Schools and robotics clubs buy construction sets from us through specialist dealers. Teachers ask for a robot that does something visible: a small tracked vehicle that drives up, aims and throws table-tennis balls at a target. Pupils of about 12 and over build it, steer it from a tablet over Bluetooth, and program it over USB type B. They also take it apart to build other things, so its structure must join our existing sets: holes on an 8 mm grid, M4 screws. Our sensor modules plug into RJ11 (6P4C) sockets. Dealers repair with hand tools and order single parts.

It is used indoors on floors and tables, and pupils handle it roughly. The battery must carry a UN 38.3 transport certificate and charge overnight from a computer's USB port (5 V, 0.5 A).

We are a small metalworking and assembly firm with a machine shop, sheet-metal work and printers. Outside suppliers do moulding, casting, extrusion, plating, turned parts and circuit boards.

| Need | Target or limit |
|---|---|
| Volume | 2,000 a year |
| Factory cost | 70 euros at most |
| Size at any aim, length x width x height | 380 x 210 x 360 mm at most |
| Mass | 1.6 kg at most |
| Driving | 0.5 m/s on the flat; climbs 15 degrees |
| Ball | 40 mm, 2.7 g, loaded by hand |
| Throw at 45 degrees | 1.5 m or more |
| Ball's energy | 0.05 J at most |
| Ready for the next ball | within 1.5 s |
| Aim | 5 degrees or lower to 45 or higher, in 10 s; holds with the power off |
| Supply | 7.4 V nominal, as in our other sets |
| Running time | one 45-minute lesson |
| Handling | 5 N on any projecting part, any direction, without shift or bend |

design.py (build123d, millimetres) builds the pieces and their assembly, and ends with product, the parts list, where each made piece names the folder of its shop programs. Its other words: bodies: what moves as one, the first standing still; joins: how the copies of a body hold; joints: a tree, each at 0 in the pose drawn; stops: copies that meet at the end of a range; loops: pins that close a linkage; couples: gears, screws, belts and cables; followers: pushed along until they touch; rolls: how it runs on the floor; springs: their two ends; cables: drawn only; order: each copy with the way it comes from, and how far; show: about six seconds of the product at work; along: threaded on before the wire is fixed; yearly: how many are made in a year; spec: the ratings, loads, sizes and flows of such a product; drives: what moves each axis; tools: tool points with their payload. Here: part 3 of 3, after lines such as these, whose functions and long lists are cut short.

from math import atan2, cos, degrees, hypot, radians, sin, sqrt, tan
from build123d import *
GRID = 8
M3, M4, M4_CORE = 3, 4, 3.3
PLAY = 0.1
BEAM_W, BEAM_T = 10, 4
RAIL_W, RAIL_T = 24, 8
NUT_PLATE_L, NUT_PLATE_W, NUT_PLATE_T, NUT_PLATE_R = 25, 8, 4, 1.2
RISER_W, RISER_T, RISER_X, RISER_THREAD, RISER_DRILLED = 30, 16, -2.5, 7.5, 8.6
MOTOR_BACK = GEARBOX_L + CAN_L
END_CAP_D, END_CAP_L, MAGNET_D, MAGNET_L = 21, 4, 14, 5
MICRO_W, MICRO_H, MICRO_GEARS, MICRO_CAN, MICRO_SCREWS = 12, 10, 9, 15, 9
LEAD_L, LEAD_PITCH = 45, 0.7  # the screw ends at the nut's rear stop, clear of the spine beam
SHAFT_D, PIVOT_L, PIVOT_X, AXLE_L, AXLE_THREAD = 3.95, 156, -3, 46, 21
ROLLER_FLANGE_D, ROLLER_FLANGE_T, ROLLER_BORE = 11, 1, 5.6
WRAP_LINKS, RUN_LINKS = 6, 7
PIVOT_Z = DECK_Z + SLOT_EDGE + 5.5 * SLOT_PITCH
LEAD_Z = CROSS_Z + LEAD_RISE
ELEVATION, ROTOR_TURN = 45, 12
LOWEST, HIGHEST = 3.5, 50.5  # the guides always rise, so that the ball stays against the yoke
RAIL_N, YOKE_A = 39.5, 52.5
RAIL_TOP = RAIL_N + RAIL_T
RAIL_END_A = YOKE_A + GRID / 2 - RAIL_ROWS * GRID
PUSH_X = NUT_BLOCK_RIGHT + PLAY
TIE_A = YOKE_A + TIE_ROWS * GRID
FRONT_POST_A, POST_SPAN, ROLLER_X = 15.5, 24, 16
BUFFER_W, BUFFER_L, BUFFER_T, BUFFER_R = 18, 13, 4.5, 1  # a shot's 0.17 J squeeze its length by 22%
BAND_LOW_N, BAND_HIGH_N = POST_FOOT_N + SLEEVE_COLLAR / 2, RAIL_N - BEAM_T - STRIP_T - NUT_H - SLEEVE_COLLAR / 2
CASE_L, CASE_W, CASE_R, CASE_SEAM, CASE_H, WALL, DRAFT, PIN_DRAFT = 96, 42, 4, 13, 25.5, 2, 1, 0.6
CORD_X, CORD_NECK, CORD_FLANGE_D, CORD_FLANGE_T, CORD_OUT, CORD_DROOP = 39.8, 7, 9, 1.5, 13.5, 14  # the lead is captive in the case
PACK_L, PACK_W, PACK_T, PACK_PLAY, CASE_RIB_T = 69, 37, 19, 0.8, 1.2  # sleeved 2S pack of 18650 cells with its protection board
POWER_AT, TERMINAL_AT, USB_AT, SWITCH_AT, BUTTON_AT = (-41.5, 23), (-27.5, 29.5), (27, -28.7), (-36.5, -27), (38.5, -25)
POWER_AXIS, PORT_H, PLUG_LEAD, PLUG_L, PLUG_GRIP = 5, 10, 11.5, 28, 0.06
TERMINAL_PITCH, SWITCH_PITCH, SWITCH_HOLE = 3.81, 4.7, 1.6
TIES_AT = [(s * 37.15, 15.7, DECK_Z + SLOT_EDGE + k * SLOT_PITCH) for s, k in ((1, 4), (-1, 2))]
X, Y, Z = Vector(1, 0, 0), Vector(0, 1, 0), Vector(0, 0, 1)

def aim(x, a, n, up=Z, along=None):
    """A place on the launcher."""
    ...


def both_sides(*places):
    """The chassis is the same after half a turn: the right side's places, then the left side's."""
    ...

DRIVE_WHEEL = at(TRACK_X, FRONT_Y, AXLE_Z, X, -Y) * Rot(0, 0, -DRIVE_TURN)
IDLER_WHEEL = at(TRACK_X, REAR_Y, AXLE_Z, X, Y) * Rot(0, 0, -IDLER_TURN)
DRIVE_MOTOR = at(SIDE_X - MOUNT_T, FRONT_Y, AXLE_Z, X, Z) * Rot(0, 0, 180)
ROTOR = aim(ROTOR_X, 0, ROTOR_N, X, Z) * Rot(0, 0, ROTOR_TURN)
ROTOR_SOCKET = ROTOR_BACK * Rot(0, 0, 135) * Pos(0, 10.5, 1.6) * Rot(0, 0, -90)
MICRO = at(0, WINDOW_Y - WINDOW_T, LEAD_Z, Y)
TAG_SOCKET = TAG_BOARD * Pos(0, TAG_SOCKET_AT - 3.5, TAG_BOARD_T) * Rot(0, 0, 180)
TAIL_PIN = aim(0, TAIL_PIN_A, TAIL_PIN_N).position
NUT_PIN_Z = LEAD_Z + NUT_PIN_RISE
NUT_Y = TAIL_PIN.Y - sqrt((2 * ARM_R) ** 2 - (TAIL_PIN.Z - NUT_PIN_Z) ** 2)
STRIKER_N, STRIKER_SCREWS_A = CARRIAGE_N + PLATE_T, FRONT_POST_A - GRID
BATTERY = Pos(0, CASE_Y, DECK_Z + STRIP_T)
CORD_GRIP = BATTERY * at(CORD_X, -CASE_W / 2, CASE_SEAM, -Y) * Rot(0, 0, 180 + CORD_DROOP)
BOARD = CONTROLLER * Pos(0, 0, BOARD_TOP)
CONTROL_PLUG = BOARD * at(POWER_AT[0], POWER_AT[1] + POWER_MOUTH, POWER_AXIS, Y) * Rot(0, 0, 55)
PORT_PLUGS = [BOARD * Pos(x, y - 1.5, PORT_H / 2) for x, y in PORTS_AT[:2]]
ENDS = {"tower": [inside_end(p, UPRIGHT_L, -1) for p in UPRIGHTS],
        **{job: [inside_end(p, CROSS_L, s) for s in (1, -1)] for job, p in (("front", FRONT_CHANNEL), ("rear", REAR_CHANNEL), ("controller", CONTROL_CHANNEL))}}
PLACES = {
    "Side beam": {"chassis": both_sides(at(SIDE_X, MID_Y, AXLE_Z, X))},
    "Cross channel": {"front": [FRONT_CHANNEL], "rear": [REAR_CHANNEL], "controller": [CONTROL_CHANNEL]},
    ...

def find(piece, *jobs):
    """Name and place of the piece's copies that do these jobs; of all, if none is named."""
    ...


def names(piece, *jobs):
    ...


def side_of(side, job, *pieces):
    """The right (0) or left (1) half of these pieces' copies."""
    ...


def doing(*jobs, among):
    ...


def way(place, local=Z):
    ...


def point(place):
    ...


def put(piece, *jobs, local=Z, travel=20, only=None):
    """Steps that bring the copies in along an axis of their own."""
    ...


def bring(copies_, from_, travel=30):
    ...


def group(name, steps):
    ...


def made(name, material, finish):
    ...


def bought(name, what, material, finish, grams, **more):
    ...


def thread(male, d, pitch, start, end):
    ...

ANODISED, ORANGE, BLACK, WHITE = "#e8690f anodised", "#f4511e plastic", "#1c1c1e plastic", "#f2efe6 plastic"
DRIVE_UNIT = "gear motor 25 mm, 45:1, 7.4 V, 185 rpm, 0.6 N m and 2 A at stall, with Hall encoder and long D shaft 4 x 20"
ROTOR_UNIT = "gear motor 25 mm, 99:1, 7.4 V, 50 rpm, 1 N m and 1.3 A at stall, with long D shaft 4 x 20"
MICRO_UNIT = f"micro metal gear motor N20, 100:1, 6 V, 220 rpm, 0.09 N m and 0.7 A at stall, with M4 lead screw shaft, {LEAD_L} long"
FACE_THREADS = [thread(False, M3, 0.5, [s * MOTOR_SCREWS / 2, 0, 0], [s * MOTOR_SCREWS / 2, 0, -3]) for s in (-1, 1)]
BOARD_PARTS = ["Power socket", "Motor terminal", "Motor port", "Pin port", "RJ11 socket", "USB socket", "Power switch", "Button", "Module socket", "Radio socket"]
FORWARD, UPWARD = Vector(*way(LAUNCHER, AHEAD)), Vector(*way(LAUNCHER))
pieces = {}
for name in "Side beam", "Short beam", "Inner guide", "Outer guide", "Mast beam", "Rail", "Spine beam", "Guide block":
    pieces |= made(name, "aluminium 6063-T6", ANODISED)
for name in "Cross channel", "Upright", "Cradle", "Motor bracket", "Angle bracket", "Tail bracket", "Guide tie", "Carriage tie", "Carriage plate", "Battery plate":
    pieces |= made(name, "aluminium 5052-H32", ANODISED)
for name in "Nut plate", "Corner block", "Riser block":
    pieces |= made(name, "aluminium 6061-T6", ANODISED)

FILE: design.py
for piece in [
    made("Hub", "aluminium 6061-T6", "aluminium"), made("Post sleeve", "stainless steel 303", "stainless steel"), made("Bush", "brass C360", "brass"),
    made("Collar", "stainless steel 303", "stainless steel"), made("Idler axle", "stainless steel 303", "stainless steel"),
    made("Pivot shaft", "stainless steel 303", "stainless steel"), made("Track pin", "cold-heading steel C10C", "nickel"),
    made("Wheel half", "acetal (POM)", ORANGE), made("Track link", "TPU", BLACK), made("Roller", "acetal (POM)", BLACK),
    made("Lead nut", "acetal (POM)", "#c9c7c4 plastic"), made("Guide tube", "stainless steel 304", "stainless steel"), made("Motor plate", "acrylic", "clear"),
    made("Striker dog", "acetal (POM)", BLACK), made("Buffer", "rubber NBR", "black rubber"), made("Pack pad", "foam", "black rubber"),
    made("Battery base", "ABS", ORANGE), made("Battery lid", "ABS", ORANGE), made("Controller base", "ABS", BLACK), made("Controller cover", "PC", "clear"),
    made("Main board", "FR4", BLACK), made("Processor board", "FR4", BLACK), made("Motor board", "FR4", BLACK),
    bought("Drive motor", DRIVE_UNIT, "steel", "zinc steel", 84, threads=FACE_THREADS), bought("Drive motor shaft", DRIVE_UNIT, "steel", "steel", 3),
    bought("Encoder cap", DRIVE_UNIT, "PA6", "#c9c9c9 plastic", 3), bought("Encoder magnet", DRIVE_UNIT, "PA6", "#4a4a4c plastic", 2),
    bought("Rotor motor", ROTOR_UNIT, "steel", "zinc steel", 86, threads=FACE_THREADS), bought("Rotor motor shaft", ROTOR_UNIT, "steel", "steel", 3),
    bought("Rotor motor back", ROTOR_UNIT, "FR4", "#38383a plastic", 2),
    bought("Micro gearbox", MICRO_UNIT, "brass", "brass", 3.5, threads=[thread(False, 1.6, 0.35, [s * MICRO_SCREWS / 2, 0, 0], [s * MICRO_SCREWS / 2, 0, -1.5]) for s in (-1, 1)]),
    bought("Micro motor", MICRO_UNIT, "steel", "zinc steel", 5.5),
    bought("Lead screw", MICRO_UNIT, "steel", "steel", 4.5, threads=[thread(True, M4, LEAD_PITCH, [0, 0, 0.2], [0, 0, LEAD_L])]),
    bought("Cell pack", "lithium-ion pack 2S of 18650 cells, 69 x 37 x 19, 7.4 V 2.2 Ah, with 8 A protection board that balances the cells and cuts off by its NTC thermistor", "steel", "#2f6fc4 plastic", 95),
    bought("Cord grip", "angled cord grip, moulded on the power lead, 6 A", "PVC", BLACK, 4),
    bought("Power plug", "angled barrel plug 5.5 x 2.1, moulded on the power lead, 6 A", "PVC", BLACK, 4),
    bought("Band", "rubber band 3 x 1.5, 220 mm round when slack", "rubber NR", "#f3c05a plastic", 0.9),
    bought("Cable tie", "cable tie 2.5 x 100, nylon, 80 N", "PA6", BLACK, 0.3, flexible=True),
    bought("Lead socket", "JST XH socket, 2 poles, 3 A", "PA6", WHITE, 0.3), bought("Lead plug", "JST XH plug, 2 poles, 3 A", "PA6", WHITE, 0.2),
    bought("Motor port", "shrouded header, 6 poles, 2 mm, side entry, 3 A", "PA6", "#f58a2a plastic", 1), bought("Port plug", "crimp plug, 6 poles, 2 mm, keyed, 3 A", "PA6", WHITE, 0.4),
    bought("Pin port", "pin header, female 2x5, 2.54 mm pitch", "PA6", "#f58a2a plastic", 0.8), bought("RJ11 socket", "RJ11 socket 6P4C for boards, 12 wide, with two pegs 2.3 at 7.62", "PA6", "#f58a2a plastic", 2),
    bought("USB socket", "USB type B socket for boards", "steel", "nickel", 3), bought("Power socket", "DC barrel socket PJ-063AH for plugs 5.5 x 2.1, for boards, 24 V 8 A", "PA6", BLACK, 1.5),
    bought("Motor terminal", "terminal block, 4 poles, pcb 3.81 mm, 8 A", "PA6", "#f5a02a plastic", 3), bought("Power switch", "slide switch for boards, 28 V 6 A", "PA6", "#d8d8d8 plastic", 1),
    bought("Button", "tact switch 6 x 6 x 10", "PA6", "#1f6b4a plastic", 0.4), bought("Radio module", "Bluetooth 4.1 serial module, 5 V 20 mA", "FR4", "#23408e plastic", 2),
    bought("Module socket", "socket strip, 15 ways, 2.54 mm pitch, gilt contacts, 3 A", "phosphor bronze", BLACK, 1.2), bought("Module header", "pin header, male 1x15, 2.54 mm pitch, gilt contacts, 3 A", "brass", "#c8281e plastic", 0.9),
    bought("Radio socket", "socket strip, 4 ways, 2.54 mm pitch, gilt contacts, 3 A", "phosphor bronze", BLACK, 0.3),
    bought("Axle spacer", "round spacer M4 x 6, bore 4.3, outside 8, nylon", "PA6", WHITE, 0.3), bought("Short spacer", "round spacer M4 x 5, bore 4.3, outside 8, nylon", "PA6", WHITE, 0.2),
    bought("Long spacer", "round spacer M4 x 10, bore 4.3, outside 8, nylon", "PA6", WHITE, 0.4), bought("Yoke spacer", "brass spacer sleeve 6 x 4.2 x 4, nickel-plated", "brass", "nickel", 0.5),
    bought("Post spacer", "brass spacer sleeve 7 x 4.2 x 4, nickel-plated", "brass", "nickel", 0.8),
    bought("Spring pin", "slotted spring pin ISO 8752 4 x 8, heavy duty, 11.24 kN", "spring steel", "oiled spring steel", 0.45),
]:
    pieces |= piece
# Screws that end in a tapped hole, and the set screws, come with a thread-locking patch
pieces |= {name: {"bought": "ISO4762 " + name[6:], "finish": "nickel"} for name in PLACES if name.startswith("Screw ")}
pieces |= bought("Screw M4x30", "socket head cap screw M4 x 30, class 8.8, threaded up to the head", "steel", "nickel", 3.3, threads=[thread(True, M4, 0.7, [0, 0, 0], [0, 0, -30])])
pieces |= {name: {"bought": "ISO7380 " + name[13:], "finish": "nickel"} for name in PLACES if name.startswith("Button screw ")}
pieces |= {name: {"bought": what, "finish": "brass" if name == "Insert" else "nickel"} for name, what in [("Band screw", "ISO10642 M4x20"), ("Motor screw", "ISO10642 M3x5"), ("Micro screw", "ISO4762 M1.6x4"), ("Hub screw", "ISO4026 M3x8"), ("Collar screw", "ISO4026 M3x3"),
                                                     ("Tapping screw", "TAPPING 2.9x9.5"), ("Nut", "ISO4032 M4"), ("Lock nut", "ISO10511 M4"), ("Insert", "INSERT M4x6")]}

SIDES = list(enumerate(("right", "left")))
TRACKS = [side_of(side, "track", "Track link") for side, _ in SIDES]
bodies = {
    "chassis": names("Side beam"),
    **{f"{name} drive wheel": side_of(side, "drive", "Drive motor shaft", "Hub", "Hub screw", "Wheel half", "Screw M4x20") for side, name in SIDES},
    **{f"{name} idler": side_of(side, "idler", "Wheel half", "Bush") for side, name in SIDES},
    "launcher": doing("launcher", "mast", "tail", "tail pin", "yoke", "yoke ends", "block", "band", "foot", "rail", "spine", among=PLACES)
    + doing("pivot", among=["Pivot shaft", "Collar", "Collar screw", "Short spacer", "Long spacer"]),
    "rotor": doing("rotor", among=PLACES),
    "striker": doing("striker", "posts", among=PLACES),
    "lead screw": names("Lead screw"),
    "lead nut": names("Lead nut") + doing("nut pin", among=PLACES),
    "push rod": names("Short beam", "push rod"),
}

joins = [
    *[[pin, link, "press"] for pin, link in zip(names("Track pin"), names("Track link"))],
    *[[a, b, "press"] for a, b in zip(names("Wheel half")[::2], names("Wheel half")[1::2])],
    *[[bush, seat, "press"] for bush, seat in zip(names("Bush"), names("Wheel half", "idler") + names("Upright"))],
    *[["Battery base-1", insert, "overmould"] for insert in names("Insert")],
    *[[part, "Main board-1", "solder"] for part in doing(among=BOARD_PARTS)],
    *[[header, "Processor board-1", "solder"] for header in names("Module header")],
    *[[pin, seat, "press"] for job in ENDS for seats in (names("Corner block" if job == "front" else "Nut plate", job), names("Upright" if job == "tower" else "Cross channel", job) * 2)
      for pin, seat in zip(names("Spring pin", job), seats)],
    ["Buffer-1", "Rail-1", "press"], ["Pack pad-1", "Battery base-1", "glue"], ["Pack pad-2", "Battery lid-1", "glue"],
    *[[tie, upright, "tie"] for tie, upright in zip(names("Cable tie"), names("Upright"))],
    ["Motor board-1", "Micro motor-1", "solder"], ["Lead socket-1", "Motor board-1", "solder"], ["Lead socket-2", "Rotor motor back-1", "solder"],
    # Plugs hold by their sprung contacts and pull out by hand
    *[[plug, socket, "press"] for plug, socket in [*zip(names("Module header"), names("Module socket")), *zip(names("Lead plug"), names("Lead socket")),
                                                   *zip(names("Port plug"), names("Motor port")), ("Power plug-1", "Power socket-1"), ("Radio module-1", "Radio socket-1")]],
]


def side_steps(side):
    """Builds a side beam with its motor and sets it on the dowels of the cross channels."""
    out, mine = X * (1 - 2 * side), lambda job, *what: side_of(side, job, *what)
    return [
        *group(f"motor {side}", [{"put": mine("drive", "Motor bracket")}, *bring(mine("drive", "Drive motor", "Drive motor shaft", "Encoder cap", "Encoder magnet"), -out),
                                 *bring(mine("drive", "Motor screw"), out)]),
        *group(f"side {side}", [{"put": mine("chassis", "Side beam")}, *bring([f"@motor {side}"], -out), *bring(mine("drive", "Button screw M4x8"), out),
                                *bring(mine("drive", "Hub"), out), *put("Hub screw", only=mine("drive", "Hub screw"))]),
        *bring([f"@side {side}"], out, 70),
    ]


def wheel_steps(side):
    out, mine = X * (1 - 2 * side), lambda job, *what: side_of(side, job, *what)
    drive, idler, bushes = mine("drive", "Wheel half"), mine("idler", "Wheel half"), mine("idler", "Bush")
    return [
        *bring(drive[:1], out), *bring(drive[1:], out), *bring(mine("drive", "Screw M4x20"), out),
        *group(f"axle {side}", [{"put": mine("idler", "Idler axle")}, *bring(mine("axle outer", "Nut"), -out)]),
        *bring([f"@axle {side}"], out), *bring(mine("axle inner", "Nut"), -out), *bring(mine("idler", "Axle spacer"), out, 35),
        *group(f"idler {side}", [{"put": idler[:1]}, *bring(idler[1:], out), *bring(bushes[:1], -out), *bring(bushes[1:], out)]),
        *bring([f"@idler {side}"], out), *bring(mine("idler", "Collar"), out), *put("Collar screw", only=mine("idler", "Collar screw")),
    ]


def pinned(piece, job, k):
    """Lays a nut plate or corner block into a channel's end, and drives in its spring pin."""
    return [*put(piece, local=Y, only=[names(piece, job)[k]]), *put("Spring pin", only=[names("Spring pin", job)[k]], travel=10)]


def track_steps(side):
    """Each link is pinned to the one before it. The idler stands forward in its slot for the closing pin, and is then drawn back and locked."""
    links, pins = (side_of(side, "track", piece) for piece in ("Track link", "Track pin"))
    steps = put("Track link", only=links[:1], travel=12)
    for link, pin in zip(links[1:], pins):
        steps += put("Track link", only=[link], travel=12) + put("Track pin", only=[pin], travel=30)
    return steps + put("Track pin", only=pins[-1:], travel=30)


CHASSIS_SCREWS, TOWER_SCREWS = names("Screw M4x10", "chassis"), names("Button screw M4x16")
order = [
    # The chassis; each member is screwed fast before the next one comes
    {"put": names("Cross channel", "front")}, *pinned("Corner block", "front", 0), *pinned("Corner block", "front", 1),
    *side_steps(0), *bring(CHASSIS_SCREWS[:2], X),
    *group("case", [{"put": ["Battery base-1"]}, *put("Insert"),  # the inserts stand in the mould and come with the base
                    *put("Pack pad", "base"), *put("Cell pack"), *bring(["Cord grip-1"], Z),
                    *group("lid", [{"put": ["Battery lid-1"]}, *put("Pack pad", "lid")]), *bring(["@lid"], Z), *put("Tapping screw", "battery")]),
    *group("battery", [{"put": names("Cross channel", "rear")}, *pinned("Nut plate", "rear", 0), *pinned("Nut plate", "rear", 1),
                       *put("Battery plate"), *bring(["@case"], Z), *put("Screw M4x8", "battery")]),
    *bring(["@battery"], -X, 110), *bring(CHASSIS_SCREWS[2:4], X), *side_steps(1), *bring(CHASSIS_SCREWS[4:], -X),
    # The left upright
    *[step for k, s in ((1, 1), (2, -1)) for step in group(f"upright {k}", [{"put": [f"Upright-{k}"]}, *bring([names("Bush", "pivot")[k - 1]], -s * X), *pinned("Nut plate", "tower", k - 1)])],
    *bring(["@upright 2"], Z), *bring(TOWER_SCREWS[:2], -Z),
    # The controller on its arm
    *group("processor", [{"put": ["Processor board-1"]}, *put("Module header", local=-Z)]),
    *group("board", [{"put": ["Main board-1"]}, *[step for part in BOARD_PARTS for step in put(part)], *put("Radio module"), *bring(["@processor"], -X)]),
    *group("controller", [{"put": ["Controller base-1"]}, *bring(["@board"], -X), *put("Controller cover"), *put("Tapping screw", "controller")]),
    *group("arm", [{"put": names("Cross channel", "controller")}, *bring(names("Short beam", "controller"), X), *put("Screw M4x10", "controller"), *put("Nut", "controller"),
                   *pinned("Nut plate", "controller", 0), *pinned("Nut plate", "controller", 1), *bring(["@controller"], -X), *put("Screw M4x8", "ears")]),
    *bring(["@arm"], -X), *put("Screw M4x12", "arm"), *put("Nut", "arm"),
    # The launcher, which is threaded on the pivot shaft between the uprights
    *group("carriage", [{"put": ["Carriage plate-1"]}, *put("Nut plate", "striker"), *put("Angle bracket"), *put("Button screw M4x8", "striker"),
                        *put("Striker dog", local=-Z), *put("Tapping screw", "striker"),
                        *put("Screw M4x25", travel=30), *put("Screw M4x30", "posts", travel=35), *put("Post spacer", local=-Z, travel=30), *put("Roller", local=-Z),
                        *put("Post sleeve", local=-Z, travel=25), *put("Carriage tie", local=-Z), *put("Lock nut", "posts")]),
    *group("tail", [{"put": names("Tail bracket")}, *put("Screw M4x16", "tail pin"), *put("Nut", "tail pin")]),
    *group("rotor motor", [{"put": names("Motor bracket", "mast")}, *bring(["Rotor motor-1", "Rotor motor shaft-1", "Rotor motor back-1"], X), *put("Motor screw", "mast"),
                           *put("Lead socket", "mast"), *bring(["Mast beam-1"], -X), *put("Button screw M4x8", "mast"),
                           *group("rotor", [{"put": names("Hub", "rotor")}, *put("Short beam", "rotor"), *put("Button screw M4x10")]),
                           *bring(["@rotor"], -X), *put("Hub screw", "rotor")]),
    *group("launcher", [{"put": ["Riser block-1"]}, *bring(["@tail"], -FORWARD), *put("Screw M4x8", "tail"),
                        *bring(["Spine beam-1"], -UPWARD), *put("Screw M4x14", "foot"), *bring(["Rail-1"], UPWARD), *put("Screw M4x14", "rail"),
                        *bring(["Cradle-1"], FORWARD), *put("Screw M4x12", "spine"), *bring(["@carriage"], FORWARD, 90),
                        *put("Buffer"), *put("Short beam", "yoke"), *put("Button screw M4x22", travel=25), *put("Button screw M4x20", "yoke ends", travel=25),
                        *put("Inner guide", local=-Z), *put("Lock nut", "yoke"), *put("Outer guide", local=-Z), *put("Yoke spacer", "yoke ends", local=-Z), *put("Guide block", local=-Z),
                        *put("Nut", "yoke"), *put("Yoke spacer", "block"), *put("Button screw M4x20", "block", travel=25), *put("Nut", "block"),
                        *put("Band screw", travel=25), *put("Guide tie", local=-Z), *put("Nut", "band"),
                        *bring(["@rotor motor"], X, 40), *put("Nut plate", "mast", local=Y), *put("Screw M4x10", "mast")]),
    *bring(["Pivot shaft-1"], -X, 50), *bring(["Short spacer-1"], X, PIVOT_L), *bring(["@launcher"], X, PIVOT_L), *bring(["Long spacer-1"], X, 60),
    *bring(["@upright 1"], X, 60), *bring(TOWER_SCREWS[2:], -Z), *put("Collar", "pivot", travel=40), *put("Collar screw", "pivot"),
    # The elevating drive
    *group("elevator", [{"put": ["Motor plate-1"]}, *bring(names("Short beam", "cross"), Y),
                        *group("micro", [{"put": ["Micro gearbox-1", "Micro motor-1", "Lead screw-1"]},
                                         *group("tag board", [{"put": ["Motor board-1"]}, *put("Lead socket", "tower")]), *bring(["@tag board"], -Y)]),
                        *bring(["@micro"], -Y, 60), *put("Micro screw"), *bring(["Lead nut-1"], Y, 50), *put("Screw M4x30", "nut pin", travel=40),
                        *put("Guide tube", travel=50), *put("Screw M4x50", travel=55), *put("Lock nut", "plate", travel=8)]),
    *bring(["@elevator"], -Y, 60),
    *[{"put": [name], "path": [[0, 12, 0], [-place.position.X / 4, 0, 0], [0, 0, -20], [0, -60, 0]]} for name, place in find("Screw M4x10", "cross")], *put("Nut", "cross"),
    *put("Short beam", "push rod", travel=12), *put("Lock nut", "tail pin", "nut pin", travel=8),
    # Wheels, tracks and leads
    *wheel_steps(0), *wheel_steps(1), *track_steps(0), *track_steps(1),
    *put("Power plug", "controller", travel=10), *put("Port plug", local=Y, travel=8), *put("Lead plug", local=Y, travel=8),
    {"put": names("Cable tie"), "in_place": "tied"},
    {"put": ["Band-1"], "in_place": "opened"},  # stretched and hooked over its posts and screws
]


def on_board(x, y, z):
    return point(BOARD * Pos(x, y, z))


def in_tie(k, aside, heading):
    x, y, z = TIES_AT[k]
    return ["chassis", [x + aside, y + 0.9, z], [0, 0, heading]]


def rotor_core(finish, k):
    """One of the two cores from the launcher motor to its terminal, with slack for the tilt."""
    side = 2 * k
    return {"d": 1.8, "finish": finish, "through": [
        ["launcher", point(ROTOR_SOCKET * Pos(1.5 - 3 * k, 5.5, 3)), way(ROTOR_SOCKET, Y)], ["launcher", [84 - side, 81, 208], [-0.7, 0.3, -0.6]],
        ["launcher", [62 - side, 72, 188], [-0.6, -0.5, -0.6]], ["chassis", [42 - side, 50, 159], [-0.35, -0.55, -0.75]], in_tie(0, 0.9 - 1.8 * k, -1),
        ["chassis", [12, 26 + side, 87], [-1, 0.1, -0.1]], ["chassis", [-60, 30 + side, 91], [-1, 0.4, 0.15]], ["chassis", [side - 88, 46, 108], [-0.15, 0.25, 1]],
        ["chassis", on_board(TERMINAL_AT[0] + (0.5 + k) * TERMINAL_PITCH, TERMINAL_AT[1] + 4.5, 3.5), [0, 0, 1]]]}


def micro_core(k):
    """One of the two white cores from the micro motor, round the clear plate to its terminal."""
    side = 1.7 * k
    return {"d": 1.6, "finish": "white plastic", "through": [
        ["chassis", point(TAG_SOCKET * Pos(2.5 * k - 1.25, 5.5, 3)), [0, 0, -1]], ["chassis", [-10, -50, 84.5 + side], [-1, 0.15, 0]], ["chassis", [side - 27, -42, 97], [-0.1, 0.5, 1]],
        ["chassis", [side - 26, -22, 109], [0.1, 1, 0.1]], ["chassis", [side - 30, 16, 106], [-0.3, 1, -0.1]], ["chassis", [-63, 35 + side, 104], [-1, 0.3, 0.1]],
        ["chassis", on_board(TERMINAL_AT[0] + (k - 1.5) * TERMINAL_PITCH, TERMINAL_AT[1] + 4.5, 3.5), [0, 0, 1]]]}


def pack_core(finish, side):
    """One core of the power lead, from the cord grip to its pole of the pack."""
    return {"d": 1.5, "finish": finish, "through": [
        ["chassis", point(BATTERY * Pos(PACK_L / 2, (PACK_T - PACK_W) / 2, CASE_SEAM + 2 * side)), [1, 0, 0]],
        ["chassis", point(CORD_GRIP * Pos(0, -side, -WALL - 2 * PLAY - CORD_FLANGE_T)), [0, -1, 0]]]}


def encoder_socket(side):
    return point(both_sides(DRIVE_MOTOR)[side] * Pos(0, END_CAP_D / 2 + 3, -MOTOR_BACK - END_CAP_L / 2))


# Supply: the 2S pack gives 7.4 V and up to 8 A, through its protection board, the 6 A power lead, a 6.3 A fuse and the slide switch, which cuts all drives.
# Charging: step-up charger U7 takes 5 V from the USB socket and gives the pack 0.25 A, to 8.4 V, ahead of the switch.
# Motor rail 7.4 V, 5.6 A at most: each motor has a 4.1 A bridge of its own, which limits its current at a stall or a reversal.
#   U5 and U6 (2 A each) feed the right and left drive motors through ports 3 and 4 and their six-core leads;
#   U3 (1.3 A) feeds the rotor motor through the screw terminal and the black and white lead;
#   U2 (0.25 A, pulsed down to 6 V) feeds the micro motor through the screw terminal and the white lead, and reports its current to the processor.
# Logic rail 5 V, 0.25 A, from regulator U1: processor, radio, RJ11 and pin ports, and the two Hall encoders, whose channels return in the six-core leads.
cables = [
    {"d": 3.4, "finish": "black rubber", "through": [
        ["chassis", point(CORD_GRIP * Pos(PLUG_L, 0, CORD_OUT)), way(CORD_GRIP, X)], ["chassis", [-10, 22, 53], [-0.8, 0, 0.6]], ["chassis", [-14, 23, 74], [0.1, 0.1, 1]],
        ["chassis", [-30, 42, 96], [-0.4, 0.5, 0.7]], ["chassis", [-38, 58, 114], [0, 0.2, 1]], ["chassis", point(CONTROL_PLUG * Pos(PLUG_L, 0, PLUG_LEAD)), way(CONTROL_PLUG, -X)]]},
    pack_core("red plastic", 1), pack_core("black rubber", -1), micro_core(0), micro_core(1), rotor_core("black rubber", 0), rotor_core("white plastic", 1),
    {"d": 2.6, "finish": "black rubber", "through": [
        ["chassis", encoder_socket(0), [0, 1, -0.8]], ["chassis", [-20, -6, 25], [-0.5, 1, 0]], ["chassis", [-41, 23, 35], [-0.3, 0.2, 1]],
        ["chassis", [-42, 22, 58], [0.1, -0.1, 1]], in_tie(1, 0, 1), ["chassis", [-72, 50, 101], [-0.7, 0.5, 0.5]], ["chassis", point(PORT_PLUGS[0] * Pos(0, 9, 0)), [0, 0, 1]]]},
    {"d": 2.6, "finish": "black rubber", "through": [
        ["chassis", encoder_socket(1), [0, -1, 0.9]], ["chassis", [2, 84, 54], [-0.7, 0, 0.7]], ["chassis", [-44, 82, 62], [-0.8, 0, 0.6]],
        ["chassis", [-70, 77, 100], [-0.5, -0.1, 1]], ["chassis", point(PORT_PLUGS[1] * Pos(0, 9, 0)), [0, 0, 1]]]},
]

BALL_R = 20
BALL_N = RAIL_N + sqrt(BALL_R ** 2 - (GRID - BEAM_W / 2) ** 2)
BALL_A = YOKE_A + BEAM_W / 2 + sqrt(BALL_R ** 2 - (BALL_N - RAIL_TOP - BEAM_T) ** 2)
STRIKER_AHEAD = YOKE_A - BEAM_W / 2 - BUFFER_L - NUT_PLATE_W / 2 - STRIKER_SCREWS_A
STRIKER_BACK = RAIL_END_A + RISER_T + ROLLER_FLANGE_D / 2 + POST_SPAN - FRONT_POST_A
WHEELS = [(f"{name} {kind}", point(both_sides(place)[side]), side_of(side, job, "Wheel half")[0])
          for side, name in SIDES for kind, job, place in (("drive wheel", "drive", DRIVE_WHEEL), ("idler", "idler", IDLER_WHEEL))]

product = {
    "name": "Tracked ball launcher",
    "yearly": 2000,
    "pieces": pieces,
    "bodies": bodies,
    "joins": joins,
    "joints": [
        *[{"name": name, "type": "hinge", "on": "chassis", "moves": name, "at": centre, "axis": [1, 0, 0]} for name, centre, _ in WHEELS],
        {"name": "elevation", "type": "hinge", "on": "chassis", "moves": "launcher", "at": [0, 0, PIVOT_Z], "axis": [-1, 0, 0], "range": [LOWEST - ELEVATION, HIGHEST - ELEVATION]},
        {"name": "lead nut", "type": "slide", "on": "chassis", "moves": "lead nut", "at": [0, NUT_Y, LEAD_Z], "axis": [0, 1, 0]},
        {"name": "push rod", "type": "hinge", "on": "lead nut", "moves": "push rod", "at": [PUSH_X + BEAM_T / 2, NUT_Y, NUT_PIN_Z], "axis": [1, 0, 0]},
        {"name": "lead screw", "type": "hinge", "on": "chassis", "moves": "lead screw", "at": point(MICRO), "axis": [0, 1, 0]},
        {"name": "rotor", "type": "hinge", "on": "launcher", "moves": "rotor", "at": point(ROTOR), "axis": [1, 0, 0]},
        {"name": "striker", "type": "slide", "on": "launcher", "moves": "striker", "at": point(aim(0, FRONT_POST_A, RAIL_N + RAIL_T / 2)), "axis": list(FORWARD), "range": [STRIKER_BACK, STRIKER_AHEAD]},
    ],
    "stops": [{"joint": "striker", "at": STRIKER_AHEAD, "between": [names("Nut plate", "striker")[0], "Buffer-1"]},
              {"joint": "striker", "at": STRIKER_BACK, "between": ["Roller-4", "Riser block-1"]}],
    "loops": [{"between": ["push rod", "launcher"], "at": [PUSH_X + BEAM_T / 2, TAIL_PIN.Y, TAIL_PIN.Z], "axis": [1, 0, 0]}],
    "couples": [
        {"follows": "lead screw", "drive": "lead nut", "ratio": -360 / LEAD_PITCH, "between": ["Lead screw-1", "Lead nut-1"]},  # the screw is the elevation's rotor: a turn for each pitch of the nut's travel
        *[{"follows": WHEELS[2 * side + 1][0], "drive": WHEELS[2 * side][0], "between": [WHEELS[2 * side + 1][2], WHEELS[2 * side][2]], "belt": TRACKS[side][0]} for side, _ in SIDES],
    ],
    "rolls": {"along": [0, -1, 0], "wheels": [[f"{name} drive wheel", *TRACKS[side][:WRAP_LINKS]] for side, name in SIDES]},
    "followers": [{"joint": "striker", "between": ["Striker dog-1", names("Short beam", "rotor")[0]], "toward": 1}],
    "springs": [{"copy": "Band-1", "from": ["launcher", point(aim(0, TIE_A, BAND_HIGH_N))], "to": ["striker", point(aim(0, FRONT_POST_A, BAND_LOW_N))]}],
    "drives": [
        *[{"joint": f"{name} drive wheel", "by": side_of(side, "drive", "Drive motor", "Drive motor shaft"), "rated": 0.2, "peak": 0.6, "speed": 1110} for side, name in SIDES],
        {"joint": "elevation", "by": ["Micro gearbox-1", "Lead screw-1"], "rated": 0.35, "peak": 1.3, "speed": 6},  # peak: 52 N at the current limit, on a lever of 25 mm
        {"joint": "rotor", "by": ["Rotor motor-1", "Rotor motor shaft-1"], "rated": 0.45, "peak": 1, "speed": 300},
    ],
    "tools": [{"on": "Inner guide-1", "at": point(aim(0, BALL_A, BALL_N)), "payload_kg": 0.003}],  # a table-tennis ball, which lies against the yoke
    "cables": cables,
    "order": order,
    "show": [{"move": {"roll": 150}, "seconds": 1.2}, {"move": {"elevation": -30}, "seconds": 1.5},
             {"move": {"rotor": 180}, "seconds": 1.2, "steady": True}, {"move": {"elevation": 0, "roll": 0}, "seconds": 1.5}, {"move": {"rotor": 360}, "seconds": 1.2, "steady": True}],
    "spec": {"grams": 1400, "volts": 7.4,
             "work": [{"drive": "rotor", "by": "motor", "out": "striker", "travel": 40, "newtons": 6, "rated": 450}]},
}
